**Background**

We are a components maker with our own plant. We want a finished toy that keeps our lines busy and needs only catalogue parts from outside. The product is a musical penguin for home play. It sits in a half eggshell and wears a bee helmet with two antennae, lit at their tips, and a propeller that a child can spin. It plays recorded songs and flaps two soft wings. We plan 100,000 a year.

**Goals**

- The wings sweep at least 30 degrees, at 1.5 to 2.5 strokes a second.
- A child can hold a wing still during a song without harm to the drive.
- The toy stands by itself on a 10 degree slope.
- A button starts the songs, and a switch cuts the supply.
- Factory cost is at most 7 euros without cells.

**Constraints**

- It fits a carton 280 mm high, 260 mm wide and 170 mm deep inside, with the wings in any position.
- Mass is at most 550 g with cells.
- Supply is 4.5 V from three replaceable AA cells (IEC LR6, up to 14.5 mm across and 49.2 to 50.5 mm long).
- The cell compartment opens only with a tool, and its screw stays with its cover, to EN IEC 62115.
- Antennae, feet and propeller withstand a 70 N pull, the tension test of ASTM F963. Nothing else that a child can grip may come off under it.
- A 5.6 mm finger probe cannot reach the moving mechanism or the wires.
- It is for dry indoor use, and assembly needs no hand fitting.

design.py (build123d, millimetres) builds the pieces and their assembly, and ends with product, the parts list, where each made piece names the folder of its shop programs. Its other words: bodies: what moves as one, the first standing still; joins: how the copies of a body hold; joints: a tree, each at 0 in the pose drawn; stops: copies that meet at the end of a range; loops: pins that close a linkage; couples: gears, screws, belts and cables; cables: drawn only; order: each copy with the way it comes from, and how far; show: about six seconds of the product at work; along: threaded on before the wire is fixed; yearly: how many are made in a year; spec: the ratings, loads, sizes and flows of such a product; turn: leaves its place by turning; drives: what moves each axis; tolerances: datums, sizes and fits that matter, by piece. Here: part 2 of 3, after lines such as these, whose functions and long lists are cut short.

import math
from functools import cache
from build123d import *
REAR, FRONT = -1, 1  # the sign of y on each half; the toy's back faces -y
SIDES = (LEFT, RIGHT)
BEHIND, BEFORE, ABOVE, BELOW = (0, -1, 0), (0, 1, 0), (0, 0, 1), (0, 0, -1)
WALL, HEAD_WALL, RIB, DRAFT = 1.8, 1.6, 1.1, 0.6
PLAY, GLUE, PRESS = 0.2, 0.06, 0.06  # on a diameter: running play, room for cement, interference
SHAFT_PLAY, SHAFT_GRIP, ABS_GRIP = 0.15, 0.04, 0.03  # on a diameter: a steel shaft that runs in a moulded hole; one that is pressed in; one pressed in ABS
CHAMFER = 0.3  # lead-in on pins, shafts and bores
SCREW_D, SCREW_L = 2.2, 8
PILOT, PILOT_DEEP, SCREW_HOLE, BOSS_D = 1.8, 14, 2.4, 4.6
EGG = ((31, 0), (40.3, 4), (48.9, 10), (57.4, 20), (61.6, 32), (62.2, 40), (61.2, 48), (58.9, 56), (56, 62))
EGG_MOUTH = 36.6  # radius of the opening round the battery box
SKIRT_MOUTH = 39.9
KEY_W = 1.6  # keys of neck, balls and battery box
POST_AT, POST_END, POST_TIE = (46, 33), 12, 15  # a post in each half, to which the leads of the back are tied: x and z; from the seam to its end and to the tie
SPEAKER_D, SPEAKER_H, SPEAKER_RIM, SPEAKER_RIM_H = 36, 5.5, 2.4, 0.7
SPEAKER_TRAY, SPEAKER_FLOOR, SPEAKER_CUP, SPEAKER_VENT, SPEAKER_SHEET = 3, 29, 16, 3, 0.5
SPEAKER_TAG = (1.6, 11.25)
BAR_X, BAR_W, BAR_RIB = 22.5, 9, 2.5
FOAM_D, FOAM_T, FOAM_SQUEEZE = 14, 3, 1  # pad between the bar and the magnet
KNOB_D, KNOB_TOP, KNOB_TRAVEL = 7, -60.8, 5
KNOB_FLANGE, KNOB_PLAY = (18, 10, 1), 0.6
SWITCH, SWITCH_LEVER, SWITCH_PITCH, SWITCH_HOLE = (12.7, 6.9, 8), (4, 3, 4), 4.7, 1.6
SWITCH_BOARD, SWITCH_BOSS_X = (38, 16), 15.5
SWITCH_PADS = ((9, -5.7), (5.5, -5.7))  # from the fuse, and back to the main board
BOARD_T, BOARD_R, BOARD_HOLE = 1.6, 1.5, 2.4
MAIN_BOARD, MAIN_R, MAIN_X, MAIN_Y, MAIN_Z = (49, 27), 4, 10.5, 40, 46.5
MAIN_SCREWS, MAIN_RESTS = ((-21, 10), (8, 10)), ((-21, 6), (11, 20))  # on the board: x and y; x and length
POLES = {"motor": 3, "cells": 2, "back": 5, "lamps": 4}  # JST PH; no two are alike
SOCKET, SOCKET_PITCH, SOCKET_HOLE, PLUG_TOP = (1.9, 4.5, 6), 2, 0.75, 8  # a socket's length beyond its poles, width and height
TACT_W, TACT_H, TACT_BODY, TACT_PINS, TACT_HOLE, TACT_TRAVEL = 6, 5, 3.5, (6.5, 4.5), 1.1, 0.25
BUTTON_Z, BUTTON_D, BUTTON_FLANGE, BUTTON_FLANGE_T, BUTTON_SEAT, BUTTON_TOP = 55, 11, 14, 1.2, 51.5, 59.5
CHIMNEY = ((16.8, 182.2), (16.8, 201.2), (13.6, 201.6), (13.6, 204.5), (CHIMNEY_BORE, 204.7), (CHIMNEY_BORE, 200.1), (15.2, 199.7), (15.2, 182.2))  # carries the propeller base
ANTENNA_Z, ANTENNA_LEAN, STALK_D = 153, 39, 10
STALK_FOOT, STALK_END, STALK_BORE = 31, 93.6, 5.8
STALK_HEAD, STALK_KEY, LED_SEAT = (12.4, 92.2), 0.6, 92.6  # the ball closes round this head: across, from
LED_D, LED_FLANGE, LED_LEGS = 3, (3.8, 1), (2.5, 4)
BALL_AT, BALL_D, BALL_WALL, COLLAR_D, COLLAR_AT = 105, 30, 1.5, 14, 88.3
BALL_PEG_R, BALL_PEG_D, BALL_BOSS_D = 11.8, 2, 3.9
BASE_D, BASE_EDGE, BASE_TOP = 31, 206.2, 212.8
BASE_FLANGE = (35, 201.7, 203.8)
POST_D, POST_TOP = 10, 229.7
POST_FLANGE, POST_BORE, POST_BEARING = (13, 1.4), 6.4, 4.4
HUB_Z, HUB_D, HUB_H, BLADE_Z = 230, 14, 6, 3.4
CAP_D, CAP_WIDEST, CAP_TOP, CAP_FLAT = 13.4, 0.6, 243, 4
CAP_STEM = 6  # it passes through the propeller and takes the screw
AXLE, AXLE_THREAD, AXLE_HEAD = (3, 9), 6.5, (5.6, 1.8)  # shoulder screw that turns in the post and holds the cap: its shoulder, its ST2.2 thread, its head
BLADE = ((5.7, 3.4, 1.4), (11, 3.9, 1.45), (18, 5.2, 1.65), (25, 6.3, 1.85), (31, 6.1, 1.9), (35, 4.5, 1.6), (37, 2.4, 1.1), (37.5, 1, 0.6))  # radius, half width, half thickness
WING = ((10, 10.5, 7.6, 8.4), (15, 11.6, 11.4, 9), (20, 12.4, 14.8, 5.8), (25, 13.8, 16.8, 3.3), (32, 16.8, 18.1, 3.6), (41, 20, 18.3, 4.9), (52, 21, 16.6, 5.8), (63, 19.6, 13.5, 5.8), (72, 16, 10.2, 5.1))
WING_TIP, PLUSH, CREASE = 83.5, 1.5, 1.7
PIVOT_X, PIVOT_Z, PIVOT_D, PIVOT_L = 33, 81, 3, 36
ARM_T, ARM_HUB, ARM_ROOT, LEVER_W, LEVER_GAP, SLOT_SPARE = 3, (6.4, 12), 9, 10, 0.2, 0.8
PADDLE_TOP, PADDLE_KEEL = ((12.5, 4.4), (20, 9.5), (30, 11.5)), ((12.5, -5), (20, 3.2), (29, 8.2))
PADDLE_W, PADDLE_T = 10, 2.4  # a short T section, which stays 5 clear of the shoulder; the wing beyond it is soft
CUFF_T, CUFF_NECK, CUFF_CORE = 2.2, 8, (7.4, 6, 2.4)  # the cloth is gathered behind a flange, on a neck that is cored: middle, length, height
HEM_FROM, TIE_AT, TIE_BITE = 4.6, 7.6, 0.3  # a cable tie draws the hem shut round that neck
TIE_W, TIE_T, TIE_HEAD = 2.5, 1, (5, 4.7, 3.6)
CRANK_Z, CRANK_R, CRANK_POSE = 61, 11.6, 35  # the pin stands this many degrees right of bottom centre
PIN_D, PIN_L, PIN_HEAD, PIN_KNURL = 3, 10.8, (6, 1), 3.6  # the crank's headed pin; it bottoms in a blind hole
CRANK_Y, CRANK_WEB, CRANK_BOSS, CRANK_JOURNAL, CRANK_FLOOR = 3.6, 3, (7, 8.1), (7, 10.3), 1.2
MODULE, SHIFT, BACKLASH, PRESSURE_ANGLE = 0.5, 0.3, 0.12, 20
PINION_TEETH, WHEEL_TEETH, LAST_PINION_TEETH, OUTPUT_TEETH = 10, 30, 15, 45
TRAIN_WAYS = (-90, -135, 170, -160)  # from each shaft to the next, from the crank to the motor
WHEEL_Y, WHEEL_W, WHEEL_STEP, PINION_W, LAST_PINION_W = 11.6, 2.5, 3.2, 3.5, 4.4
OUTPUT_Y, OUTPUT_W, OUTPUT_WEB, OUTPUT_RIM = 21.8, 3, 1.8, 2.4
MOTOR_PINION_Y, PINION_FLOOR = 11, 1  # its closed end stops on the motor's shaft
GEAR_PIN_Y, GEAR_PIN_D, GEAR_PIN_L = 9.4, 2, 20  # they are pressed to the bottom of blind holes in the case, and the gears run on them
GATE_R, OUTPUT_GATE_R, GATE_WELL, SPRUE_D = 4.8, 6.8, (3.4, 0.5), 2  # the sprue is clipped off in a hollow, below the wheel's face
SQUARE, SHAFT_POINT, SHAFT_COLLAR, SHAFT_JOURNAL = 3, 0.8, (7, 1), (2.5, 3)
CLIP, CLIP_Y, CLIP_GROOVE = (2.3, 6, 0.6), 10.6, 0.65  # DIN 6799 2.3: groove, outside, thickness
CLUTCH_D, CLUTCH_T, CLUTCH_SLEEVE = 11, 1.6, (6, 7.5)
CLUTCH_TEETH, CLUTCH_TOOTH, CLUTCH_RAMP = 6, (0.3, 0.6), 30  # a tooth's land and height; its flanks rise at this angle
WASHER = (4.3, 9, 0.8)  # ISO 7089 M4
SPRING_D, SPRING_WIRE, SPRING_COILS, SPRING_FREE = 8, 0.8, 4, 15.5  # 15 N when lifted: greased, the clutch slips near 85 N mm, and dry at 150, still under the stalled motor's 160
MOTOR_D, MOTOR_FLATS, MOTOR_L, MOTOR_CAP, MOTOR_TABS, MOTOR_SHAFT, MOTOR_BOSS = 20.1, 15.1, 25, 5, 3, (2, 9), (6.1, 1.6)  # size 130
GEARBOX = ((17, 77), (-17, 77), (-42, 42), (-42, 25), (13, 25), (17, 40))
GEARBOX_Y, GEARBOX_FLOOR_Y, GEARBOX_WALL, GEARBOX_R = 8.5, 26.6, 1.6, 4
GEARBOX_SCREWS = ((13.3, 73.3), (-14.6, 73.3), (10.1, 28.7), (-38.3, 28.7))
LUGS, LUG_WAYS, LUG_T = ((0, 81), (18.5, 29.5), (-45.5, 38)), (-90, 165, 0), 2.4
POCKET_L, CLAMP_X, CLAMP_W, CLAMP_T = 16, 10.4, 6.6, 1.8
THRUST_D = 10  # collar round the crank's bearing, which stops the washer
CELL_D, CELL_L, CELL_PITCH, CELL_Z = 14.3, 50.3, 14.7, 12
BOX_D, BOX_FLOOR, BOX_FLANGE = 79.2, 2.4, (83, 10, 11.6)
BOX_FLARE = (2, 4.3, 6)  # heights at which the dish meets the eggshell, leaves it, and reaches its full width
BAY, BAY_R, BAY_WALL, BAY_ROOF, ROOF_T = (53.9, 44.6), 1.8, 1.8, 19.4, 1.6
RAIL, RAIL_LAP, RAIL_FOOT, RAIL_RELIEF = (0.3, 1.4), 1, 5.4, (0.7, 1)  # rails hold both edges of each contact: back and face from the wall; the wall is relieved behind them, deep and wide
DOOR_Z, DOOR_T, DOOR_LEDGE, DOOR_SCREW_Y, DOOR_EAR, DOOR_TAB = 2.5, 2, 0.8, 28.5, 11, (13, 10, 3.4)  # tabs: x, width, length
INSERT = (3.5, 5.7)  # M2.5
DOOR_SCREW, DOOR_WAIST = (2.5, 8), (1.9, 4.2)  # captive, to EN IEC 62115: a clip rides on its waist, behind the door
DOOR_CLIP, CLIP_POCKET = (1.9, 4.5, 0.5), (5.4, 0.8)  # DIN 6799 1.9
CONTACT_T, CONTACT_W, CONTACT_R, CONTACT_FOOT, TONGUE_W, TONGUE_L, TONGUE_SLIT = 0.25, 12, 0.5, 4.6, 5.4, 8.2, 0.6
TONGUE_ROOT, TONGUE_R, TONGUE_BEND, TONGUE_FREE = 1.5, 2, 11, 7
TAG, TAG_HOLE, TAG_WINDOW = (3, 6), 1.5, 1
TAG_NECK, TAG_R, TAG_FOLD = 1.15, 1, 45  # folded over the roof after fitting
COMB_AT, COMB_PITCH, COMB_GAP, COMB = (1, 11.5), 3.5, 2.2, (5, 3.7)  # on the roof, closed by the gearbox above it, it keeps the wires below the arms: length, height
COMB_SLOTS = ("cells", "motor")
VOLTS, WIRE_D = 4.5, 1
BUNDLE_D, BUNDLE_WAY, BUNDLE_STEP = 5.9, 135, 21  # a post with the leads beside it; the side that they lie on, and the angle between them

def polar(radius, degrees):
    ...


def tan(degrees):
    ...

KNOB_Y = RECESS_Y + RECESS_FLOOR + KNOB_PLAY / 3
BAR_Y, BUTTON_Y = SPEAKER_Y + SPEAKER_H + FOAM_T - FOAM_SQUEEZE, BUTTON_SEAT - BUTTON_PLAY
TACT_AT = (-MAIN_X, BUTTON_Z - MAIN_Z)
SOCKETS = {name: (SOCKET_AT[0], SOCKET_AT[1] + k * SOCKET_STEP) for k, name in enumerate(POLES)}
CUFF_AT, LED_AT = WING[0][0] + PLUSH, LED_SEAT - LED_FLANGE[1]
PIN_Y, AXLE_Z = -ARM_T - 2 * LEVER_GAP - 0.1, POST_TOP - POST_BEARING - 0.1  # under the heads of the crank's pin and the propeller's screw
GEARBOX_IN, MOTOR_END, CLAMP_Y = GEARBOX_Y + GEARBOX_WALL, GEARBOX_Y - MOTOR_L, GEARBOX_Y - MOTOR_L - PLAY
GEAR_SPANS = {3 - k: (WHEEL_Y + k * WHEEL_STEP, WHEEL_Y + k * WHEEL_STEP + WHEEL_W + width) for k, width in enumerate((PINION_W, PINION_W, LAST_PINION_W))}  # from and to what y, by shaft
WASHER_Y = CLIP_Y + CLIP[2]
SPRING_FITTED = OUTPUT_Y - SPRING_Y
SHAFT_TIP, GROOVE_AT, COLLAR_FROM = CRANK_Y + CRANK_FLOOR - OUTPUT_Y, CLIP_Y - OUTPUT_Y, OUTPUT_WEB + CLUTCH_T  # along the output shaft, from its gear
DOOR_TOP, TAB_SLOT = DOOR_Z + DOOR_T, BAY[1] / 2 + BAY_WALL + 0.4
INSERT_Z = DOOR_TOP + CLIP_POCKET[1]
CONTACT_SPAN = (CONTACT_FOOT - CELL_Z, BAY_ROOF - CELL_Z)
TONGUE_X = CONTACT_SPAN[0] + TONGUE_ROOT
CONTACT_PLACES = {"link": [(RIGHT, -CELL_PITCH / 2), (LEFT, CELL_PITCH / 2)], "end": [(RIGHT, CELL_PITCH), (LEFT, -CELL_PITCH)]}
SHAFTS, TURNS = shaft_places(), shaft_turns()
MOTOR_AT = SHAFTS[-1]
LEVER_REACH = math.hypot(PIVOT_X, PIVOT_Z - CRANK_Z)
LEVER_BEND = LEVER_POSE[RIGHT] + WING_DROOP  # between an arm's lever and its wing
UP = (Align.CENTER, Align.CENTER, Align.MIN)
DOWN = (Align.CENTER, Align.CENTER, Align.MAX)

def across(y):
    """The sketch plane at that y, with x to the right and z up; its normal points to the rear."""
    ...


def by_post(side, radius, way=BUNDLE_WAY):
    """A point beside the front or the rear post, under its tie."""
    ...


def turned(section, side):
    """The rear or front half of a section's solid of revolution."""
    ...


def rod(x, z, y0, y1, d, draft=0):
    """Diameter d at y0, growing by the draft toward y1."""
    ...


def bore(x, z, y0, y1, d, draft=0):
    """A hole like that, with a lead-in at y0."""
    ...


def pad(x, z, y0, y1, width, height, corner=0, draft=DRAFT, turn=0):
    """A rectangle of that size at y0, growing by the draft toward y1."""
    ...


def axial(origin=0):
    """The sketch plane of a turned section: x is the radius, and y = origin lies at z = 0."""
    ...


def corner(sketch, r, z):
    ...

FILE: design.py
def make_ball_half():  # a peg on one side and its socket on the other, so that two of a kind close
    r, neck, head = BALL_D / 2, (STALK_D + PLAY) / 2, (STALK_HEAD[0] + PLAY) / 2
    seat, top = STALK_HEAD[1] - 0.1 - BALL_AT, STALK_END + 0.1 - BALL_AT
    (x, z), lip = polar(BALL_PEG_R, -45), top + RIB + 0.2
    with BuildSketch() as section:
        Circle(r)
        with Locations((0, COLLAR_AT - BALL_AT)):
            RectangleRounded(COLLAR_D, 3.6, 1.3, align=(Align.CENTER, Align.MIN))
        Circle(r - BALL_WALL, mode=Mode.SUBTRACT)
        Polygon((0, seat), (head, seat), (math.sqrt((r - BALL_WALL / 2) ** 2 - lip**2), lip + 0.1), (0, lip), align=None)  # closes over the stalk's head
        Polygon((0, -r - 3), (neck, -r - 3), (neck, seat - CHAMFER), (neck + CHAMFER, seat), (head, seat + 0.05), (head, top - 0.05), (neck, top), (neck, 0), (0, 0), align=None, mode=Mode.SUBTRACT)
        Rectangle(BALL_D, 2 * BALL_D, align=(Align.MIN, Align.CENTER), mode=Mode.INTERSECT)
    with BuildPart() as half:
        add(turned(section.face(), REAR))
        add([rod(at, z, 0, -r, d, DRAFT) & Solid.make_sphere(r - BALL_WALL / 2) for at, d in ((-x, BALL_BOSS_D), (x, BALL_PEG_D + 0.6))])
        add(rod(x, z, 0, 3, BALL_PEG_D - GLUE))
        add([bore(-x, z, 0, -5.5, BALL_PEG_D), pad(0, seat + CHAMFER - r / 4, 0, -neck - STALK_KEY, KEY_W + PLAY, r / 2, draft=0)], mode=Mode.SUBTRACT)  # socket, and keyway
    return half.part


def make_propeller_base():
    r, seat, (flange, low, high) = BASE_D / 2, CHIMNEY[2][0] + PLAY / 2, BASE_FLANGE
    hole, under = POST_D / 2 + 0.05, BASE_TOP - 2
    with BuildPart() as base:
        with BuildSketch(axial(low)):
            with BuildLine():
                Polyline((seat, BASE_EDGE - 0.8), (seat + 0.1, low + CHAMFER), (seat + 0.1 + CHAMFER, low), (flange / 2, low), (flange / 2, high), (r, high), (r - 0.1, BASE_EDGE))
                RadiusArc((r - 0.1, BASE_EDGE), (hole + 1, BASE_TOP), -15)
                Polyline((hole + 1, BASE_TOP), (hole, BASE_TOP), (hole, under), (POST_FLANGE[0] / 2 + 0.2, under))
                RadiusArc((POST_FLANGE[0] / 2 + 0.2, under), (seat, BASE_EDGE - 0.8), 14)
            make_face()
        revolve(axis=Axis.Z)
    return base.part


def make_propeller_post():
    r, inner, (flange, thick) = POST_D / 2, POST_BORE / 2, POST_FLANGE
    seat, roof, hole = BASE_TOP - 2, POST_TOP - POST_BEARING, (AXLE[0] + PLAY) / 2
    with BuildPart() as post:
        with BuildSketch(axial(seat)) as section:
            Polygon((inner + 0.25, seat - thick), (flange / 2, seat - thick), (flange / 2, seat), (r, seat), (r - 0.2, POST_TOP), (hole, POST_TOP), (hole, roof + CHAMFER), (hole + CHAMFER, roof), (inner, roof), align=None)
            fillet(corner(section, r, POST_TOP), 0.6)
        revolve(axis=Axis.Z)
    return post.part


def make_propeller():  # its soft hub stays clear of the post, on which the cap's stem runs
    r, hole = HUB_D / 2, (CAP_STEM - SHAFT_GRIP) / 2
    with BuildPart() as propeller:
        for x, width, thickness in BLADE:
            with BuildSketch(Plane.YZ.offset(x)):
                with Locations((0, BLADE_Z)):
                    Ellipse(width, thickness, rotation=180)
        loft()
        mirror(about=Plane.YZ)
        with BuildSketch(axial()):
            Polygon((hole, PLAY), (r - 1.4, PLAY), (r - 0.4, 1.5), (r - 0.1, 1.6), (r, BLADE_Z), (r - 0.1, HUB_H - 0.6), (CAP_D / 2, HUB_H), (r - 1.5, HUB_H),
                    (r - 1.7, WALL), (hole + 1.3, WALL), (hole + 1.2, HUB_H), (hole + CHAMFER, HUB_H), (hole, HUB_H - CHAMFER), align=None)
        revolve(axis=Axis.Z)
    return propeller.part


def make_propeller_cap():  # the screw's shoulder seats in its stem, and it holds the propeller
    r, top, stem, hole = CAP_D / 2, CAP_TOP - HUB_Z - HUB_H, CAP_STEM / 2, (AXLE[0] + PLAY / 2) / 2
    seat, roof = AXLE_Z + AXLE[1] - HUB_Z - HUB_H, top - BALL_WALL
    with BuildPart() as cap:
        with BuildSketch(axial()):
            with BuildLine():
                Polyline((0, roof), (PILOT / 2 - (roof - seat) * tan(DRAFT), roof), (PILOT / 2, seat), (hole, seat), (hole, CHAMFER - HUB_H), (hole + CHAMFER, -HUB_H), (stem - CHAMFER, -HUB_H), (stem - 0.05, CHAMFER - HUB_H), (stem, -HUB_H / 2), (stem, 0), (stem + 0.1, roof - 1))
                RadiusArc((stem + 0.1, roof - 1), (r - BALL_WALL, 0), r)
                Polyline((r - BALL_WALL, 0), (r - 0.15, 0), (r, CAP_WIDEST))
                RadiusArc((r, CAP_WIDEST), (CAP_FLAT / 2, top), -r - 0.1)
                Polyline((CAP_FLAT / 2, top), (0, top), (0, roof))
            make_face()
        revolve(axis=Axis.Z)
    return cap.part


def make_headed_pin():  # its tip has a fine straight knurl, 3.05 over the crests
    with BuildPart() as pin:
        Cylinder(PIN_HEAD[0] / 2, PIN_HEAD[1], align=DOWN)
        Cylinder(PIN_D / 2, PIN_L, align=UP)
        chamfer(pin.edges().group_by(Axis.Z)[-1] + pin.edges().group_by(Axis.Z)[0], CHAMFER)
    return pin.part


# ---- Wings, each along x from its pivot, with the seam on z = 0

def wing_rows(inset):
    """The wing's rows, less the cloth, with a rounded tip."""
    rows = []
    for k, row in enumerate(WING):
        a, b, shift = WING[max(k - 1, 0)], WING[min(k + 1, len(WING) - 1)], inset * (k == 0)
        slopes = [(b[i] - a[i]) / (b[0] - a[0]) for i in (1, 2, 3)]
        rows.append((row[0] + shift, *(size + shift * slope - inset * math.hypot(1, slope) for size, slope in zip(row[1:], slopes))))
    x, *last = rows[-1]
    return rows + [(x + along * (WING_TIP - inset - x), *(size * share for size in last)) for along, share in ((0.42, 0.8), (0.74, 0.55), (0.93, 0.3), (1, 0.1))]


def wing_arch(x, half, high, crease=0):
    """Half of the wing's outline across x."""
    points = []
    for k in range(21):
        y, z = polar(1, 9 * k)
        points.append((x, half * y, high * z - crease * math.exp(-(((abs(y) - 0.31) / 0.14) ** 2))))
    rise = high * math.radians(9)
    return Edge.make_spline(points, [(0, 0, rise), (0, 0, -rise)], parameters=list(range(21)), scale=False)


@cache
def wing_lobe(upper, inset=0):
    """The solid over the seam that a panel covers; the lower one is drawn turned over."""
    sections = []
    for x, half, high, deep in wing_rows(inset):
        crease = CREASE * upper * math.sin(math.pi * (x - WING[0][0]) / (WING_TIP - inset - WING[0][0])) ** 2
        arch = wing_arch(x, half, high if upper else deep, crease)
        sections.append(Wire([arch, Edge.make_line(arch @ 1, arch @ 0)]))
    return Solid.make_loft(sections)


def cuff_neck(start, grow=0, angle=360):
    """The round neck behind the arm's flange, or its upper half."""
    return Solid.make_cylinder(CUFF_NECK / 2 + grow, CUFF_AT + CUFF_T / 2 - start, Plane((start, 0, 0), (0, 1, 0), (1, 0, 0)), angle)


def wing_panel(upper):
    with BuildPart() as panel:
        add([wing_lobe(upper), cuff_neck(HEM_FROM, PLUSH, 180)])
        add([wing_lobe(upper, PLUSH), cuff_neck(0)], mode=Mode.SUBTRACT)
    return panel.part


def make_wing_upper_panel():
    return wing_panel(True)


def make_wing_lower_panel():
    return wing_panel(False)


def make_wing_stuffing():
    (tip_x, tip_z), low = PADDLE_TOP[-1], -WING[1][3]
    with BuildPart() as stuffing:
        add([wing_lobe(True, PLUSH + 0.03), Rot(180, 0, 0) * wing_lobe(False, PLUSH + 0.03)])
        split(bisect_by=Plane.YZ.offset(CUFF_AT + CUFF_T + 1))
        with BuildSketch(Plane.XZ):
            Polygon((CUFF_AT, low), (tip_x + PLAY, low), (tip_x + PLAY, tip_z), *reversed(PADDLE_TOP), align=None)
        extrude(amount=PADDLE_W / 2 + PLAY, both=True, mode=Mode.SUBTRACT)
    return stuffing.part


def cuff_flange():
    """The inside of the wing's root, as a plate that thins toward both ends."""
    first, second = wing_rows(PLUSH)[:2]
    start, end, wide = CUFF_AT, CUFF_AT + CUFF_T, WING[1][1]
    lean, sections = wide * tan(DRAFT), []
    for x in (start - 0.2, end + 0.2):
        _, half, high, deep = (a + (b - a) * (x - first[0]) / (second[0] - first[0]) + 0.05 for a, b in zip(first, second))
        sections.append(Wire([wing_arch(x, half, high), wing_arch(x, half, -deep)]))
    with BuildPart() as flange:
        with BuildSketch():
            Polygon((start, LEVER_GAP), (start + lean, -wide), (end - lean, -wide), (end, LEVER_GAP), (end - lean, wide), (start + lean, wide), align=None)
        extrude(amount=wide, both=True)
        add(Solid.make_loft(sections, ruled=True), mode=Mode.INTERSECT)
    return flange.part


def make_wing_arm():  # the lever lies to one side, so that two of a kind cross on the crank pin
    travel, near, tip = 2 * (CRANK_R + SLOT_SPARE), LEVER_REACH - CRANK_R - SLOT_SPARE, PADDLE_TOP[-1][0]
    with BuildPart() as arm:
        with BuildSketch(across(LEVER_GAP)) as blade:
            Polygon(*((x, z - PADDLE_T) for x, z in PADDLE_TOP), *reversed(PADDLE_TOP), align=None)
        for s in SIDES:
            extrude(blade.sketch, PADDLE_W / 2 + s * LEVER_GAP, dir=(0, -s, 0), taper=DRAFT)
        with BuildSketch(Plane.XZ):
            Polygon(*PADDLE_KEEL, (PADDLE_KEEL[-1][0], PADDLE_TOP[-1][1] - PADDLE_T / 2), *((x, z - PADDLE_T / 2) for x, z in reversed(PADDLE_TOP[:-1])), align=None)
        extrude(amount=ARM_T / 2, both=True)
        with BuildSketch():  # rounds the paddle's tip
            RectangleRounded(2 * tip - PLAY, PADDLE_W + PLAY, PADDLE_W / 2 - 1)
        extrude(amount=tip, both=True, mode=Mode.INTERSECT)
        add([cuff_flange(), cuff_neck(0)])
        with BuildSketch(across(LEVER_GAP)):
            with Locations(Rot(0, 0, 180 + LEVER_BEND)):
                with Locations((LEVER_REACH, 0)):
                    SlotCenterToCenter(travel, LEVER_W)
                Polygon((0, 0.2 - ARM_ROOT / 2), (near, -LEVER_W / 2), (near, LEVER_W / 2), (0, ARM_ROOT / 2 - 0.2), align=None)
                with Locations((LEVER_REACH, 0)):
                    SlotCenterToCenter(travel, PIN_D + PLAY, mode=Mode.SUBTRACT)
        extrude(amount=-ARM_T)
        add(rod(0, 0, -ARM_T / 2, LEVER_GAP + ARM_T, ARM_ROOT))
        add([rod(0, 0, LEVER_GAP, s * ARM_HUB[1] / 2, ARM_HUB[0], -DRAFT) for s in SIDES])
        add([bore(0, 0, s * ARM_HUB[1] / 2, 0, PIVOT_D + PLAY) for s in SIDES], mode=Mode.SUBTRACT)
        add([pad(CUFF_CORE[0], 0, LEVER_GAP, s * CUFF_NECK, *CUFF_CORE[1:], corner=0.8) for s in SIDES], mode=Mode.SUBTRACT)
    return arm.part


# ---- Gear train, each piece along z, which points to the toy's front

@cache
def teeth(count, shift):
    """An involute spur gear's outline, with a tooth on +x."""
    pitch = MODULE * count / 2
    base, root, tip = pitch * math.cos(math.radians(PRESSURE_ANGLE)), pitch - MODULE * (1.25 - shift), pitch + MODULE * (1 + shift)
    involute = lambda r: math.tan(a := math.acos(min(base / r, 1))) - a
    half = (MODULE * (math.pi / 2 + 2 * shift * tan(PRESSURE_ANGLE)) - BACKLASH / 2) / (2 * pitch) + involute(pitch)
    low = max(base, root)
    flank = [(r, math.degrees(half - involute(r))) for r in (root, low + 0.45 * (tip - low), tip)]
    with BuildSketch() as outline:
        with BuildLine():
            for k in range(count):
                at, following = 360 * k / count, 360 * (k + 1) / count
                rise, fall = ([polar(r, at + s * a) for r, a in flank] for s in SIDES)
                ThreePointArc(*rise)
                Line(rise[-1], fall[-1])
                ThreePointArc(*reversed(fall))
                Line(fall[0], polar(root, following - flank[0][1]))
        make_face()
    return outline.sketch


def gear_bore(d, deep=GEAR_PIN_L):
    return Rot(90, 0, 0) * bore(0, 0, 0, deep, d)


def gate_well(at=GATE_R):
    """The hollow, round the stub of the sprue."""
    d, deep = GATE_WELL
    return Pos(at, 0) * (Solid.make_cone(d / 2, d / 2 - CHAMFER, deep) - Solid.make_cylinder(SPRUE_D / 2, deep, Plane.XY.offset(0.1)))


def make_motor_pinion():
    deep = GEARBOX_Y + MOTOR_SHAFT[1] - MOTOR_PINION_Y
    with BuildPart() as pinion:
        extrude(teeth(PINION_TEETH, SHIFT), deep + PINION_FLOOR)
        add(gear_bore(MOTOR_SHAFT[0] - SHAFT_GRIP, deep), mode=Mode.SUBTRACT)
    return pinion.part


def compound_gear(pinion_teeth, width):
    with BuildPart() as gear:
        extrude(teeth(WHEEL_TEETH, -SHIFT), WHEEL_W)
        extrude(teeth(pinion_teeth, SHIFT).moved(Pos(0, 0, WHEEL_W)), width)
        add([gear_bore(GEAR_PIN_D + SHAFT_PLAY), gate_well()], mode=Mode.SUBTRACT)
    return gear.part


def make_compound_gear():
    return compound_gear(PINION_TEETH, PINION_W)


def make_third_gear():
    return compound_gear(LAST_PINION_TEETH, LAST_PINION_W)


def clutch_teeth(reach):
    """Teeth that point down from the ring's face, from its sleeve outward."""
    (land, high), inner = CLUTCH_TOOTH, CLUTCH_SLEEVE[0] / 2 - 0.4
    foot = land / 2 + high / tan(CLUTCH_RAMP)
    with BuildPart() as tooth:
        with BuildSketch(Plane.YZ.offset(inner)):
            Polygon((-foot, OUTPUT_WEB), (-land / 2, OUTPUT_WEB - high), (land / 2, OUTPUT_WEB - high), (foot, OUTPUT_WEB), align=None)
        extrude(amount=CLUTCH_D / 2 - 0.2 - inner + reach)
    return [Rot(0, 0, 360 * (k + 0.5) / CLUTCH_TEETH) * tooth.part for k in range(CLUTCH_TEETH)]


def make_output_gear():  # turns and slides on the clutch ring's sleeve, and drives the ring by its notches
    with BuildPart() as gear:
        extrude(teeth(OUTPUT_TEETH, -SHIFT), OUTPUT_W)
        with Locations((0, 0, OUTPUT_WEB)):
            Cylinder(MODULE * OUTPUT_TEETH / 2 - OUTPUT_RIM, OUTPUT_W, align=UP, mode=Mode.SUBTRACT)
        add([*clutch_teeth(PLAY), gear_bore(CLUTCH_SLEEVE[0] + PLAY), gate_well(OUTPUT_GATE_R)], mode=Mode.SUBTRACT)
    return gear.part


def square_hole(across, mouth, deep):
    """It runs down from z = mouth, and has a lead-in there."""
    with BuildPart() as hole:
        with BuildSketch(Plane.XY.offset(mouth)):
            Rectangle(across + 2 * CHAMFER, across + 2 * CHAMFER)
        extrude(amount=-2 * CHAMFER, taper=45)
        with BuildSketch(Plane.XY.offset(mouth)):
            Rectangle(across, across)
        extrude(amount=-deep)
    return hole.part


def make_clutch_ring():  # pressed on the square, up to the shaft's collar
    d, long = CLUTCH_SLEEVE
    with BuildPart() as ring:
        with Locations((0, 0, OUTPUT_WEB)):
            Cylinder(d / 2, long, align=DOWN)
            chamfer(ring.edges().group_by(Axis.Z)[0], CHAMFER)
            Cylinder(CLUTCH_D / 2, CLUTCH_T, align=UP)
        add(clutch_teeth(0))
        add(square_hole(SQUARE - SHAFT_GRIP, COLLAR_FROM, CLUTCH_T + long), mode=Mode.SUBTRACT)
    return ring.part


def make_clutch_spring():
    with BuildPart() as spring:
        Cylinder(SPRING_D / 2, SPRING_FITTED, align=UP)
        Cylinder(SPRING_D / 2 - SPRING_WIRE, SPRING_FITTED, align=UP, mode=Mode.SUBTRACT)
    return spring.part


def make_output_shaft():
    corner = SQUARE / math.sqrt(2)
    with BuildPart() as shaft:
        with BuildSketch(Plane.XY.offset(SHAFT_TIP)):
            Rectangle(SQUARE, SQUARE)
        extrude(amount=COLLAR_FROM - SHAFT_TIP)
        with BuildSketch(axial()):  # lead-in, and groove for the E-clip
            Polygon((corner - SHAFT_POINT, SHAFT_TIP), (SQUARE, SHAFT_TIP), (SQUARE, SHAFT_TIP + SHAFT_POINT + SQUARE - corner), align=None)
            with Locations((CLIP[0] / 2, GROOVE_AT)):
                Rectangle(SQUARE, CLIP_GROOVE, align=Align.MIN)
        revolve(axis=Axis.Z, mode=Mode.SUBTRACT)
        with Locations((0, 0, COLLAR_FROM)):
            Cylinder(SHAFT_COLLAR[0] / 2, SHAFT_COLLAR[1], align=UP)
            Cylinder(SHAFT_JOURNAL[0] / 2, SHAFT_COLLAR[1] + SHAFT_JOURNAL[1], align=UP)
        chamfer(shaft.edges().group_by(Axis.Z)[-1], CHAMFER)
    return shaft.part


def make_crank():  # its pin and the shaft's square are pressed to the bottom of blind holes
    (boss_d, boss_y), (journal_d, journal_y) = CRANK_BOSS, CRANK_JOURNAL
    high = journal_y - CRANK_Y
    with BuildPart() as crank:
        with BuildSketch():
            with Locations((CRANK_R / 2, 0)):
                SlotCenterToCenter(CRANK_R, boss_d)
            Circle(journal_d / 2 + 2)
        extrude(amount=CRANK_WEB)
        with BuildSketch(Plane.XY.offset(CRANK_WEB)):
            Circle(journal_d / 2 + 0.7)  # shoulder behind the gearbox plate
            with Locations((CRANK_R, 0)):
                Circle(boss_d / 2 - CHAMFER)
            with Locations((CRANK_R / 2, 0)):
                Rectangle(CRANK_R, HEAD_WALL)
        extrude(amount=boss_y - CRANK_Y - CRANK_WEB, taper=DRAFT)
        Cylinder(journal_d / 2, high, align=UP)
        chamfer(crank.edges().group_by(Axis.Z)[-1], CHAMFER)
        add([square_hole(SQUARE - SHAFT_GRIP, high, high - CRANK_FLOOR), Pos(CRANK_R, 0) * gear_bore(PIN_D - PRESS, PIN_Y + PIN_L - CRANK_Y)], mode=Mode.SUBTRACT)
    return crank.part


# ---- Gearbox

def gearbox_outline(y, inset=0):
    with BuildSketch(across(y)) as outline:
        Polygon(*GEARBOX, align=None)
        fillet(outline.vertices(), GEARBOX_R)
        if inset:
            offset(amount=-inset)
    return outline.sketch


def motor_can(y, grow):
    with BuildSketch(across(y)) as can:
        with Locations(MOTOR_AT):
            Circle(MOTOR_D / 2 + grow)
            Rectangle(MOTOR_FLATS + 2 * grow, 2 * MOTOR_D, mode=Mode.INTERSECT)
    return can.sketch


def gear_stop(k):
    """A boss on the plate that reaches to a gear; where it passes the wheel before, only its far half goes on."""
    (x, z), top, low = SHAFTS[k], GEAR_SPANS[k][0] - PLAY, WHEEL_Y - PLAY
    dx, dz = polar(BOSS_D / 2, TRAIN_WAYS[k])
    stop = rod(x, z, top, GEARBOX_IN, BOSS_D, DRAFT)
    return stop - pad(x + dx, z + dz, low - CHAMFER, top, BOSS_D, 2 * BOSS_D, turn=TRAIN_WAYS[k]) if top > low else stop


def make_gearbox_plate():
    (x, z), collar = MOTOR_AT, WASHER_Y - CHAMFER
    with BuildPart() as plate:
        extrude(gearbox_outline(GEARBOX_IN, GEARBOX_WALL + 0.1), -1.5)  # rim that centres the case
        extrude(gearbox_outline(GEARBOX_IN, GEARBOX_WALL + 0.1 + RIB), -1.5, mode=Mode.SUBTRACT)
        add([rod(*at, GEARBOX_IN, GEARBOX_IN + 2, BOSS_D + 3) for at in GEARBOX_SCREWS], mode=Mode.SUBTRACT)
        extrude(gearbox_outline(GEARBOX_Y), -GEARBOX_WALL)
        extrude(motor_can(GEARBOX_Y, PLAY / 2 + GEARBOX_WALL), POCKET_L, taper=DRAFT)
        add([rod(x + s * CLAMP_X, z, CLAMP_Y, GEARBOX_Y, BOSS_D, DRAFT) for s in SIDES])
        extrude(motor_can(GEARBOX_Y - POCKET_L, PLAY / 2 + POCKET_L * tan(DRAFT)), -POCKET_L, taper=DRAFT, mode=Mode.SUBTRACT)
        add([gear_stop(k) for k in GEAR_SPANS] + [rod(*SHAFTS[0], GEARBOX_IN, collar, THRUST_D)])
        add([
            *(bore(*SHAFTS[k], start - PLAY, GEAR_PIN_Y - PLAY, GEAR_PIN_D + SHAFT_PLAY + 2 * (start - WHEEL_Y) * tan(DRAFT), -DRAFT * (start > WHEEL_Y)) for k, (start, _) in GEAR_SPANS.items()),
            *(rod(*at, GEARBOX_Y, GEARBOX_IN, SCREW_HOLE) for at in GEARBOX_SCREWS),
            bore(*SHAFTS[0], GEARBOX_Y, collar, CRANK_JOURNAL[0] + PLAY),
            bore(x, z, GEARBOX_Y, GEARBOX_IN, MOTOR_BOSS[0] + SHAFT_PLAY),
            *(bore(x + s * CLAMP_X, z, CLAMP_Y, CLAMP_Y + 9, PILOT, -DRAFT) for s in SIDES),
            *(rod(x + s * CLAMP_X, z, CLAMP_Y + 11, GEARBOX_IN + 2, PILOT + 0.3, DRAFT) for s in SIDES),
        ], mode=Mode.SUBTRACT)
    return plate.part

def make_gearbox_case():
    deep, floor, thrust = GEARBOX_FLOOR_Y - GEARBOX_IN, GEARBOX_FLOOR_Y, OUTPUT_Y + COLLAR_FROM + SHAFT_COLLAR[1] + PLAY
    grip, bottom = GEAR_SPANS[1][1] + PLAY, GEAR_PIN_Y + GEAR_PIN_L
    with BuildPart() as case:
        extrude(gearbox_outline(floor), deep, taper=DRAFT)
        extrude(gearbox_outline(GEARBOX_IN, GEARBOX_WALL - 0.1), -deep, taper=DRAFT, mode=Mode.SUBTRACT)
        with BuildSketch(across(floor)):
            for (x, z), way in zip(LUGS, LUG_WAYS):
                dx, dz = polar(5, way)
                with Locations((x + dx, z + dz)):
                    SlotCenterToCenter(10, BOSS_D + 1.6, way)
        extrude(amount=-LUG_T)
        extrude(gearbox_outline(floor), -GEARBOX_WALL)
        add([rod(*at, GEARBOX_IN, floor, BOSS_D + 0.4, DRAFT) for at in GEARBOX_SCREWS])
        add([rod(*SHAFTS[k], y, floor, BOSS_D, DRAFT) for k, (_, end) in GEAR_SPANS.items() for y in (end + PLAY, bottom + RIB)])  # each reaches to its gear, and stands out outside
        add(rod(*SHAFTS[0], thrust, floor, SHAFT_COLLAR[0]))
        add([
            *(bore(*at, GEARBOX_IN, GEARBOX_IN + PILOT_DEEP, PILOT, -DRAFT) for at in GEARBOX_SCREWS),
            *(bore(*SHAFTS[k], grip, bottom, GEAR_PIN_D - ABS_GRIP) for k in GEAR_SPANS),
            *(rod(*SHAFTS[k], grip, GEAR_SPANS[k][1], GEAR_PIN_D + SHAFT_PLAY, DRAFT) for k in (2, 3)),
            *(rod(*at, floor, floor + LUG_T, SCREW_HOLE) for at in LUGS),
            bore(*SHAFTS[0], thrust, floor + GEARBOX_WALL, SHAFT_JOURNAL[0] + SHAFT_PLAY),
        ], mode=Mode.SUBTRACT)
    return case.part


def make_motor_clamp():
    with BuildPart() as clamp:
        with BuildSketch():
            SlotCenterToCenter(2 * CLAMP_X, CLAMP_W)
            Circle(MOTOR_BOSS[0] / 2 + 2.2)
            Circle((MOTOR_BOSS[0] + PLAY) / 2, mode=Mode.SUBTRACT)
            with GridLocations(2 * CLAMP_X, 0, 2, 1):
                Circle(SCREW_HOLE / 2, mode=Mode.SUBTRACT)
        extrude(amount=CLAMP_T)
    return clamp.part


# ---- Speaker bar, knob and button

def make_speaker_bar():  # presses on the magnet through a foam pad
    with BuildPart() as bar:
        with BuildSketch():
            SlotCenterToCenter(2 * BAR_X, BAR_W)
            with GridLocations(2 * BAR_X, 0, 2, 1):
                Circle(SCREW_HOLE / 2, mode=Mode.SUBTRACT)
        extrude(amount=WALL)
        with BuildSketch(Plane.XY.offset(WALL)):
            with GridLocations(0, BAR_W - 2, 1, 2):
                Rectangle(2 * BAR_X - 4, RIB)
        extrude(amount=BAR_RIB, taper=1)
    return bar.part


def make_switch_knob():
    long, wide, thick = KNOB_FLANGE
    high = KNOB_Y - KNOB_TOP
    with BuildPart() as knob:
        Cylinder(KNOB_D / 2, WALL, align=UP)
        with Locations((0, 0, WALL)):
            Cone(KNOB_D / 2, KNOB_D / 2 - 0.1, high - WALL, align=UP)
        fillet(knob.edges().group_by(Axis.Z)[-1], 0.7)
        with BuildSketch():
            RectangleRounded(long, wide, 1)
            with GridLocations(long - 1, 0, 2, 1):
                Circle(1.3, mode=Mode.SUBTRACT)
        extrude(amount=-thick)
        with BuildSketch(Plane.XY.offset(-thick)):  # loose socket for the switch's lever
            Rectangle(SWITCH_LEVER[0] + PLAY, SWITCH_LEVER[1] + PLAY)
        extrude(amount=SWITCH_LEVER[2] - 2 * KNOB_PLAY / 3 + 0.1, mode=Mode.SUBTRACT)
    return knob.part


def make_play_button():
    r, top, flange = BUTTON_D / 2, BUTTON_TOP - BUTTON_Y, BUTTON_FLANGE_T
    tip = MAIN_Y + TACT_H - BUTTON_Y
    with BuildPart() as button:
        with BuildSketch(axial()) as section:
            Polygon((0, tip), (1.3, tip), (1.5, top - WALL), (r - 1.5, top - WALL), (r - 1.3, -flange), (BUTTON_FLANGE / 2, -flange), (BUTTON_FLANGE / 2, 0), (r, 0), (r - 0.1, top), (0, top), align=None)
            fillet(corner(section, r, top), 2)
        revolve(axis=Axis.Z)
    return button.part


# ---- Battery box

def bay_outline(z, grow):
    with BuildSketch(Plane.XY.offset(z)) as outline:
        RectangleRounded(BAY[0] + 2 * grow, BAY[1] + 2 * grow, BAY_R + grow)
    return outline.sketch


def door_outline(z, grow):
    with BuildSketch(Plane.XY.offset(z)) as outline:
        RectangleRounded(BAY[0] + 2 * (DOOR_LEDGE + grow), BAY[1] + 2 * (DOOR_LEDGE + grow), BAY_R + DOOR_LEDGE + grow)
        with Locations((0, DOOR_SCREW_Y - 5)):
            SlotCenterToCenter(10, DOOR_EAR + 2 * grow, 90)
    return outline.sketch


def tab_slots():
    x, wide, _ = DOOR_TAB
    return [Solid.make_box(wide + 2 * PLAY, TAB_SLOT - BAY[1] / 2, DOOR_TOP + 1.3, Plane((s * x - wide / 2 - PLAY, -TAB_SLOT, -1))) for s in SIDES]


def contact_rails():
    """What is added and what is cut at the bay's ends, so that each contact slides into two grooves."""
    (back, face), (deep, wide), wall, long = RAIL, RAIL_RELIEF, BAY[0] / 2, BAY_ROOF - RAIL_FOOT
    plates = [(side, y, CONTACT_W + (kind == "link") * CELL_PITCH) for kind, places in CONTACT_PLACES.items() for side, y in places]
    edges = [(side, y + s * width / 2, s) for side, y, width in plates for s in SIDES]
    with BuildPart() as rails:
        with BuildSketch(Plane.XY.offset(BAY_ROOF)):
            for side, y, s in edges:
                with Locations((side * (wall - face / 2 + deep / 2), y + s * RAIL_LAP / 2)):
                    Rectangle(face + deep, 3 * RAIL_LAP)
        extrude(amount=-long, taper=0.5)
    with BuildPart() as grooves:
        with BuildSketch(Plane.XY.offset(BAY_ROOF)):
            for side, y, s in edges:
                with Locations((side * (wall + (deep - back) / 2), y + s * (PLAY - RAIL_LAP - wide) / 2)):
                    Rectangle(deep + back, RAIL_LAP + wide + PLAY)
        extrude(amount=DOOR_TOP - BAY_ROOF, taper=-0.5)
    return rails.part, grooves.part


def make_battery_box():
    r, (flange, low, high), (r0, _), top = BOX_D / 2, BOX_FLANGE, EGG[0], BAY_ROOF + ROOF_T
    dish, (edge, neck, wide), lean = EGG_MOUTH - PLAY / 2, BOX_FLARE, (BAY_ROOF - DOOR_TOP) * tan(DRAFT)
    windows = ((BAY_ROOF, BAY[0] - TAG_WINDOW), (BAY_ROOF + ROOF_T / 2, BAY[0] + TAG_WINDOW - 2 * (CONTACT_T + SHAFT_PLAY)))
    rails, grooves = contact_rails()
    with BuildPart() as box:
        with BuildSketch(axial()):  # the dish goes on from the eggshell, and the toy stands on it
            with BuildLine():
                Polyline((dish, edge), (dish, neck), (r - 0.1, wide), (r, low), (flange / 2, low), (flange / 2, high), (r - HEAD_WALL, high), (r - HEAD_WALL - 0.2, wide + 1),
                         (dish - 1.7, neck + 1), (r0 + 1, BOX_FLOOR), (0, BOX_FLOOR), (0, 0), (r0, 0))
                RadiusArc((r0, 0), (dish, edge), -45)
            make_face()
        revolve(axis=Axis.Z)
        extrude(bay_outline(BOX_FLOOR, BAY_WALL + lean), top - BOX_FLOOR, taper=DRAFT)
        with BuildSketch(Plane.XY.offset(BOX_FLOOR)):
            with Locations((0, DOOR_SCREW_Y - 2.5)):
                SlotCenterToCenter(5, DOOR_EAR + 3, 90)
        extrude(amount=DOOR_TOP + ROOF_T - BOX_FLOOR, taper=1)
        with Locations((0, DOOR_SCREW_Y, INSERT_Z)):
            Cone(INSERT[0] + 0.1, INSERT[0] - 0.1, INSERT[1] + 2.6, align=UP)
            Cylinder(INSERT[0] / 2 - PRESS / 2, INSERT[1] + 1.2, align=UP, mode=Mode.SUBTRACT)
            Cylinder(CLIP_POCKET[0] / 2, CLIP_POCKET[1], align=DOWN, mode=Mode.SUBTRACT)
        extrude(bay_outline(DOOR_TOP, lean), BAY_ROOF - DOOR_TOP, taper=DRAFT, mode=Mode.SUBTRACT)
        add(rails)
        add(grooves, mode=Mode.SUBTRACT)
        extrude(door_outline(-1, 0.1), DOOR_TOP + 1, taper=1, mode=Mode.SUBTRACT)
        with BuildSketch(Plane.XY.offset(BAY_ROOF)):  # ribs between the cells
            with GridLocations(0, CELL_PITCH, 1, 2):
                Rectangle(CELL_L - 10, RIB + 0.1)
        extrude(amount=-4, taper=1)
        for z, span in windows:  # two staggered windows make the slit for each tag
            with BuildSketch(Plane.XY.offset(z)):
                with GridLocations(span, CELL_PITCH, 2, 3):
                    Rectangle(TAG_WINDOW, TAG[0] + PLAY)
            extrude(amount=ROOF_T / 2, mode=Mode.SUBTRACT)
        with BuildSketch(Plane.XY.offset(top)):
            with Locations(*[(COMB_AT[0] + (k - 0.5) * COMB_PITCH, COMB_AT[1]) for k in range(len(COMB_SLOTS) + 1)]):
                Rectangle(COMB_PITCH - COMB_GAP, COMB[0])
        extrude(amount=COMB[1], taper=1)
        add(tab_slots(), mode=Mode.SUBTRACT)
        with Locations((0, SKIRT_MOUTH - 0.1, low)):  # keyway
            Box(KEY_W + PLAY, 4, high - low, align=(Align.CENTER, Align.MIN, Align.MIN), mode=Mode.SUBTRACT)
    return box.part


def make_battery_door():
    x, wide, long = DOOR_TAB
    with BuildPart() as door:
        extrude(door_outline(0, -0.15), DOOR_T)
        with BuildSketch():
            with Locations(*[(s * x, -BAY[1] / 2 - DOOR_LEDGE - long / 2 + 1) for s in SIDES]):
                RectangleRounded(wide, long + 2, 0.8)
        extrude(amount=DOOR_T - 0.4)
        with Locations((0, DOOR_SCREW_Y)):
            Cylinder((DOOR_SCREW[0] + PLAY) / 2, 3 * DOOR_T, mode=Mode.SUBTRACT)
    return door.part


def tag_end(fold):
    """A tag beyond its neck, folded by so many degrees, and the middle of its eye."""
    hinge = Axis((0, 0, TAG_R + CONTACT_T), (0, -1, 0))
    long = TAG[1] - TAG_NECK - math.radians(fold) * (TAG_R + CONTACT_T / 2)
    with BuildPart() as end:
        with BuildSketch() as flat:
            Rectangle(long, TAG[0], align=(Align.MIN, Align.CENTER))
            fillet(flat.vertices().group_by(Axis.X)[-1], CONTACT_R)
            with Locations((long - TAG[0] / 2, 0)):
                Circle(TAG_HOLE / 2, mode=Mode.SUBTRACT)
        extrude(amount=CONTACT_T)
    bend = [Solid.revolve(end.faces().sort_by(Axis.X)[0], fold, hinge)] if fold else []
    eye = Vector(long - TAG[0] / 2, 0, CONTACT_T / 2) - hinge.position
    return [end.solid().rotate(hinge, fold), *bend], hinge.position + eye.rotate(Axis.Y, -fold)


def contact(cells, fold=TAG_FOLD):
    """A stamped plate with a sprung tongue and a tag for each cell; x points up, z toward the cells."""
    (low, high), (tag, _) = CONTACT_SPAN, tag_end(fold)
    with BuildPart() as tongue:
        with BuildSketch(Plane.XZ.shift_origin((TONGUE_X, 0, 0))):
            with BuildLine():
                bend = CenterArc((0, TONGUE_R + CONTACT_T), TONGUE_R + CONTACT_T / 2, -90, TONGUE_BEND)
                Line(bend @ 1, bend @ 1 + (bend % 1) * TONGUE_L)
            trace(line_width=CONTACT_T)
        extrude(amount=TONGUE_W / 2, both=True)
    with BuildPart() as plate:
        with BuildSketch():
            with Locations(((low + high) / 2, 0)):
                RectangleRounded(high - low, CONTACT_W + (cells - 1) * CELL_PITCH, CONTACT_R)
            with GridLocations(0, CELL_PITCH, 1, cells):
                with Locations((high, 0)):
                    Rectangle(2 * TAG_NECK, TAG[0])
                with Locations((TONGUE_X, 0)):
                    Rectangle(bend.length + TONGUE_L + TONGUE_SLIT, TONGUE_W + 2 * TONGUE_SLIT, align=(Align.MIN, Align.CENTER), mode=Mode.SUBTRACT)
        extrude(amount=CONTACT_T)
        with GridLocations(0, CELL_PITCH, 1, cells):
            add(tongue.part)
            with Locations((high + TAG_NECK, 0)):
                add(tag)
    return plate.part


def make_end_contact():
    return contact(1)


def make_link_contact():
    return contact(2)


def contact_place(side, y):
    return Plane((side * BAY[0] / 2, y, CELL_Z), (0, 0, 1), (-side, 0, 0)).location


# ---- Boards, bare

def pole_x(name, pole):
    """From a socket's middle to its pole 1, 2 and so on."""
    return (pole - (POLES[name] + 1) / 2) * SOCKET_PITCH


def bare_board(size, radius, holes):
    with BuildPart() as board:
        with BuildSketch():
            RectangleRounded(*size, radius)
            for x, y, d in holes:
                with Locations((x, y)):
                    Circle(d / 2, mode=Mode.SUBTRACT)
        extrude(amount=BOARD_T)
    return board.part


def make_main_board():
    holes = [(x, y, BOARD_HOLE) for x, y in MAIN_SCREWS]
    holes += [(x + pole_x(name, k + 1), y, SOCKET_HOLE) for name, (x, y) in SOCKETS.items() for k in range(POLES[name])]
    holes += [(TACT_AT[0] + s * TACT_PINS[0] / 2, TACT_AT[1] + t * TACT_PINS[1] / 2, TACT_HOLE) for s in SIDES for t in SIDES]
    return bare_board(MAIN_BOARD, MAIN_R, holes)


def make_switch_board():
    holes = [(s * SWITCH_BOSS_X, 0, BOARD_HOLE) for s in SIDES] + [(k * SWITCH_PITCH, 0, SWITCH_HOLE) for k in (-1, 0, 1)]
    return bare_board(SWITCH_BOARD, BOARD_R, holes + [(x, y, WIRE_D) for x, y in SWITCH_PADS])


# ---- Bought parts

def pan_screw(d, length, head, high, point):
    with BuildPart() as screw:
        with BuildSketch(axial()) as section:
            Polygon((0, -length), (d / 2 - point * 0.5, -length), (d / 2, point - length), (d / 2, 0), (head / 2, 0), (head / 2, high), (0, high), align=None)
            fillet(corner(section, head / 2, high), high / 2)
        revolve(axis=Axis.Z)
        with BuildSketch(Plane.XY.offset(high)):  # cross recess
            Rectangle(d, 0.5)
            Rectangle(0.5, d)
        extrude(amount=-high / 2, mode=Mode.SUBTRACT)
    return screw.part


def make_tapping_screw():
    return pan_screw(SCREW_D, SCREW_L, 4.2, 1.8, 1.76)


def make_propeller_screw():
    with BuildPart() as screw:
        add(pan_screw(SCREW_D, AXLE[1] + AXLE_THREAD, *AXLE_HEAD, 1.76))
        Cylinder(AXLE[0] / 2, AXLE[1], align=DOWN)
    return screw.part


def make_door_screw():
    with BuildPart() as screw:
        add(pan_screw(*DOOR_SCREW, 5, 2.1, 0.3))
        add(sleeve(DOOR_WAIST[0], DOOR_SCREW[0] + 1, DOOR_WAIST[1], DOWN), mode=Mode.SUBTRACT)
    return screw.part


def sleeve(hole, d, length, align):
    with BuildPart() as ring:
        Cylinder(d / 2, length, align=align)
        Cylinder(hole / 2, length, align=align, mode=Mode.SUBTRACT)
    return ring.part


def make_insert():
    return sleeve(DOOR_SCREW[0], *INSERT, DOWN)


def make_washer():
    return sleeve(*WASHER, UP)


def e_clip(groove, outside, thick):
    with BuildPart() as clip:
        with BuildSketch():
            Circle(outside / 2)
            Circle(groove / 2, mode=Mode.SUBTRACT)
            Rectangle(outside, 0.86 * groove, align=(Align.MIN, Align.CENTER), mode=Mode.SUBTRACT)
        extrude(amount=thick)
    return clip.part


def make_e_clip():
    return e_clip(*CLIP)


def make_door_clip():
    return e_clip(*DOOR_CLIP)


def cable_tie(bundle):
    """Drawn shut round the y axis, with its tail cut off; the head lies toward -x and -z."""
    r, (long, _, high) = bundle / 2, TIE_HEAD
    with BuildPart() as tie:
        with Locations((-r - TIE_T / 2, 0, -r - high / 2)):
            Box(*TIE_HEAD)
            fillet(tie.edges().filter_by(Axis.Z), long / 5)
        with BuildSketch(Plane.XZ):
            for radius, mode in ((r + TIE_T, Mode.ADD), (r, Mode.SUBTRACT)):
                Circle(radius, mode=mode)
                Rectangle(radius, radius, align=Align.MAX, mode=mode)
        extrude(amount=TIE_W / 2, both=True)
    return tie.part


def make_wing_tie():
    return cable_tie(CUFF_NECK + 2 * (PLUSH - TIE_BITE))


def make_lead_tie():
    return cable_tie(BUNDLE_D)


def make_foam_pad():
    with BuildPart() as foam:
        Cylinder(FOAM_D / 2, FOAM_T, align=UP)
    return foam.part


def dowel(d, length):
    with BuildPart() as pin:
        Cylinder(d / 2, length, align=UP)
        chamfer(pin.edges().filter_by(GeomType.CIRCLE), d / 10)
    return pin.part


def make_gear_pin():
    return dowel(GEAR_PIN_D, GEAR_PIN_L)


def make_pivot_pin():
    return dowel(PIVOT_D, PIVOT_L)


def make_cell():
    with BuildPart() as cell:
        Cylinder(CELL_D / 2, CELL_L - 1.2, align=UP)
        fillet(cell.edges().filter_by(GeomType.CIRCLE), 0.5)
        Cylinder(2.55, CELL_L, align=UP)
    return cell.part


def make_led():
    with BuildPart() as led:
        Cylinder(LED_D / 2, 5.2, align=UP)
        fillet(led.edges().group_by(Axis.Z)[-1], LED_D / 2 - 0.1)
        Cylinder(LED_FLANGE[0] / 2, LED_FLANGE[1], align=UP)
        with GridLocations(LED_LEGS[0], 0, 2, 1):
            Box(0.5, 0.5, LED_LEGS[1], align=DOWN)
    return led.part


def make_motor():
    with BuildPart() as motor:
        for inset, top, length in ((0, 0, MOTOR_L - MOTOR_CAP), (0.5, MOTOR_CAP - MOTOR_L, MOTOR_CAP)):  # can and end cap
            with BuildSketch(Plane.XY.offset(top)):
                Circle(MOTOR_D / 2 - inset)
                Rectangle(MOTOR_D, MOTOR_FLATS - 2 * inset, mode=Mode.INTERSECT)
            extrude(amount=-length)
        fillet(motor.faces().sort_by(Axis.Z)[-1].edges(), 0.9)
        Cylinder(MOTOR_BOSS[0] / 2, MOTOR_BOSS[1], align=UP)
        Cylinder(MOTOR_SHAFT[0] / 2 + 0.02, 2 * MOTOR_BOSS[1] + 2, mode=Mode.SUBTRACT)
        with Locations((0, 0, -MOTOR_L)):
            Cylinder(MOTOR_BOSS[0] / 2, MOTOR_TABS / 2, align=DOWN)
            with GridLocations(MOTOR_D * 0.66, 0, 2, 1):
                Box(0.4, 2, MOTOR_TABS, align=DOWN)
    return motor.part


def make_motor_shaft():
    with BuildPart() as shaft:
        with Locations((0, 0, MOTOR_SHAFT[1])):
            Cylinder(MOTOR_SHAFT[0] / 2, MOTOR_SHAFT[1] + MOTOR_BOSS[1] + 0.9, align=DOWN)
        chamfer(shaft.edges().group_by(Axis.Z)[-1], 0.2)
    return shaft.part


def make_speaker_basket():
    a, b, g, t = SPEAKER_D / 2 - SPEAKER_RIM - 0.8, SPEAKER_FLOOR / 2, -SPEAKER_RIM_H, SPEAKER_SHEET
    with BuildPart() as basket:
        with BuildSketch(axial()):
            Polygon((0, -SPEAKER_TRAY), (b, -SPEAKER_TRAY), (a, g), (SPEAKER_D / 2, g), (SPEAKER_D / 2, g - t), (a + t, g - t), (b + 0.4, -SPEAKER_TRAY - t), (0, -SPEAKER_TRAY - t), align=None)
        revolve(axis=Axis.Z)
        with PolarLocations((SPEAKER_CUP + SPEAKER_FLOOR) / 4, 6):
            Cylinder(SPEAKER_VENT / 2, 3 * SPEAKER_H, mode=Mode.SUBTRACT)
        with Locations((0, 0, -SPEAKER_H)):
            Cylinder(SPEAKER_CUP / 2, SPEAKER_H - SPEAKER_TRAY, align=UP)
        fillet(basket.edges().group_by(Axis.Z)[0], 0.5)
    return basket.part


def make_speaker_cone():
    a, g, c, low = SPEAKER_D / 2 - SPEAKER_RIM - 0.02, -SPEAKER_RIM_H, SPEAKER_CUP * 0.36, 0.6 - SPEAKER_TRAY
    line = ((a, g), (a - 3.3, g), (c, low), (c / 2, low + 1.1), (0, low + 1.4))
    with BuildPart() as cone:
        with BuildSketch(axial()):
            Polygon(*line, *((r, z + 0.25) for r, z in reversed(line)), align=None)
        revolve(axis=Axis.Z)
    return cone.part


def make_speaker_gasket():
    return sleeve(SPEAKER_D - 2 * SPEAKER_RIM, SPEAKER_D, SPEAKER_RIM_H, DOWN)


def make_speaker_terminals():
    with BuildPart() as terminals:
        with Locations((0, -SPEAKER_TAG[1], -SPEAKER_TRAY - SPEAKER_SHEET)):
            Box(6, 5.9, 0.6, align=DOWN)
            with GridLocations(2 * SPEAKER_TAG[0], 0, 2, 1):
                Cylinder(1.3, 0.8, align=DOWN)
    return terminals.part


def make_slide_switch():
    with BuildPart() as body:
        Box(*SWITCH, align=UP)
        with Locations((0, 0, SWITCH[2])):
            Box(SWITCH_LEVER[0] + KNOB_TRAVEL, SWITCH_LEVER[1] + PLAY, 2, mode=Mode.SUBTRACT)
        with GridLocations(SWITCH_PITCH, 0, 3, 1):
            Box(1.2, 0.4, 3.2, align=DOWN)
    return body.part


def make_slide_switch_lever():
    with BuildPart() as lever:
        with Locations((0, 0, SWITCH[2] - 0.95)):
            Box(*SWITCH_LEVER[:2], SWITCH_LEVER[2] + 0.95, align=UP)
    return lever.part


def make_tact_switch():
    with BuildPart() as body:
        Box(TACT_W, TACT_W, TACT_BODY, align=UP)
        with Locations((0, 0, TACT_BODY)):
            Cylinder(1.85, 2.6, mode=Mode.SUBTRACT)
        with Locations((0, 0, 1.3)):
            with GridLocations(*TACT_PINS, 2, 2):
                Box(0.3, 0.7, 4.8, align=DOWN)
                Box(0.8, 0.7, 0.3, align=DOWN)
    return body.part


def make_tact_switch_button():
    with BuildPart() as button:
        with Locations((0, 0, TACT_H)):
            Cylinder(1.75, TACT_H - TACT_BODY + 1.3 - TACT_TRAVEL, align=DOWN)
    return button.part


def plug_nose(long, grow=0):
    """The keyed part of a JST PH plug that enters its socket."""
    with BuildPart() as nose:
        with BuildSketch(Plane.XY.offset(1)):
            Rectangle(long - 1.2 + grow, SOCKET[1] - 1.2 + grow)
            Rectangle(long - 4.7, SOCKET[1] / 2, align=(Align.CENTER, Align.MIN))
        extrude(amount=SOCKET[2] - 1)
    return nose.part


def jst_socket(name):
    long = SOCKET[0] + POLES[name] * SOCKET_PITCH
    with BuildPart() as socket:
        Box(long, *SOCKET[1:], align=UP)
        add(plug_nose(long), mode=Mode.SUBTRACT)
        with GridLocations(SOCKET_PITCH, 0, POLES[name], 1):
            Box(0.5, 0.5, 3.4, align=DOWN)
    return socket.part


def jst_plug(name):
    long = SOCKET[0] + POLES[name] * SOCKET_PITCH
    with BuildPart() as plug:
        add(plug_nose(long, PRESS / 2))
        with Locations((0, 0, PLUG_TOP)):
            Box(long, SOCKET[1], PLUG_TOP - SOCKET[2], align=DOWN)
    return plug.part


def make_socket():
    return jst_socket("cells")


def make_plug():
    return jst_plug("cells")


def make_motor_socket():
    return jst_socket("motor")


def make_motor_plug():
    return jst_plug("motor")


def make_back_socket():
    return jst_socket("back")


def make_back_plug():
    return jst_plug("back")


def make_lamp_socket():
    return jst_socket("lamps")


def make_lamp_plug():
    return jst_plug("lamps")


# ---- Wiring
# Supply: 4.5 V from three AA cells; 0.35 A at play, 0.9 A with the motor stalled.
# Plus: end contact, cells' plug, a MOSFET that blocks reversed cells, 1.1 A resettable fuse, back plug, slide switch, and back again. The switch cuts everything.
# A regulator on the main board gives 3 V, 0.5 A, to the controller, the song memory, the speaker's bridge and the lamps.
# Minus: end contact, cells' plug.
# Motor, 0.75 A stalled: MOSFET with flyback diode, outer poles of the motor plug. Speaker, 8 ohm 0.5 W: bridge of four MOSFETs, back plug.
# Antenna lamps, 10 mA each: controller outputs through resistors, lamp plug; the wires pass the neck, the head and the stalks.
# Play button: tact switch on the main board. There is no brake and no encoder.
# Leads are hooked through their tags and pads and soldered on the bench, and all are drawn at their length.
# Those of the back are tied to a post in each half. The loop between the ties lets the back lie open, and is too short to reach the arms.

def wire(colour, first, *points):
    """From a terminal, leaving it that way, through the points, to a terminal, arriving that way."""
    *between, last = points
    return {"d": WIRE_D, "finish": f"{colour} plastic", "through": [["frame", *first], *(["frame", p] for p in between), ["frame", *last]]}


def from_plug(name, pole, dip=-1):
    """A wire's first two points."""
    x, y, z = MAIN_X + SOCKETS[name][0] + pole_x(name, pole), MAIN_Y - BOARD_T - PLUG_TOP, MAIN_Z + SOCKETS[name][1]
    return ((x, y, z), BEHIND), (x, y - 5.5, z + dip)


def under_gearbox(name, lane, y):
    """From beside the gearbox, under it at that y, and through the comb."""
    x, z = COMB_AT[0] + COMB_SLOTS.index(name) * COMB_PITCH + lane * WIRE_D / 2, BAY_ROOF + ROOF_T + COMB[1] / 2
    return (22, y, 26), (13, y, z), (x + 2.5, y - 1.5, z), (x, COMB_AT[1] + COMB[0] / 2, z), (x, COMB_AT[1] - COMB[0] / 2 - 2, z)


def to_back(pole, lane):
    """From the back's plug, through both ties and the loop between them."""
    (x, y, z), rise = by_post(FRONT, (BOSS_D + WIRE_D) / 2 + 0.05, BUNDLE_WAY - lane * BUNDLE_STEP), 1.1 * lane
    half = [(x, y + TIE_W, z), (x, y, z), (x, POST_END, z), (40, 7.5, 34.5 + rise), (31, 6, 32 + rise)]
    return *from_plug("back", pole), (37.5 + rise, 22, 42.5 + rise), *half, (25, 0, 30.5 + rise), *((x, -y, z) for x, y, z in reversed(half))
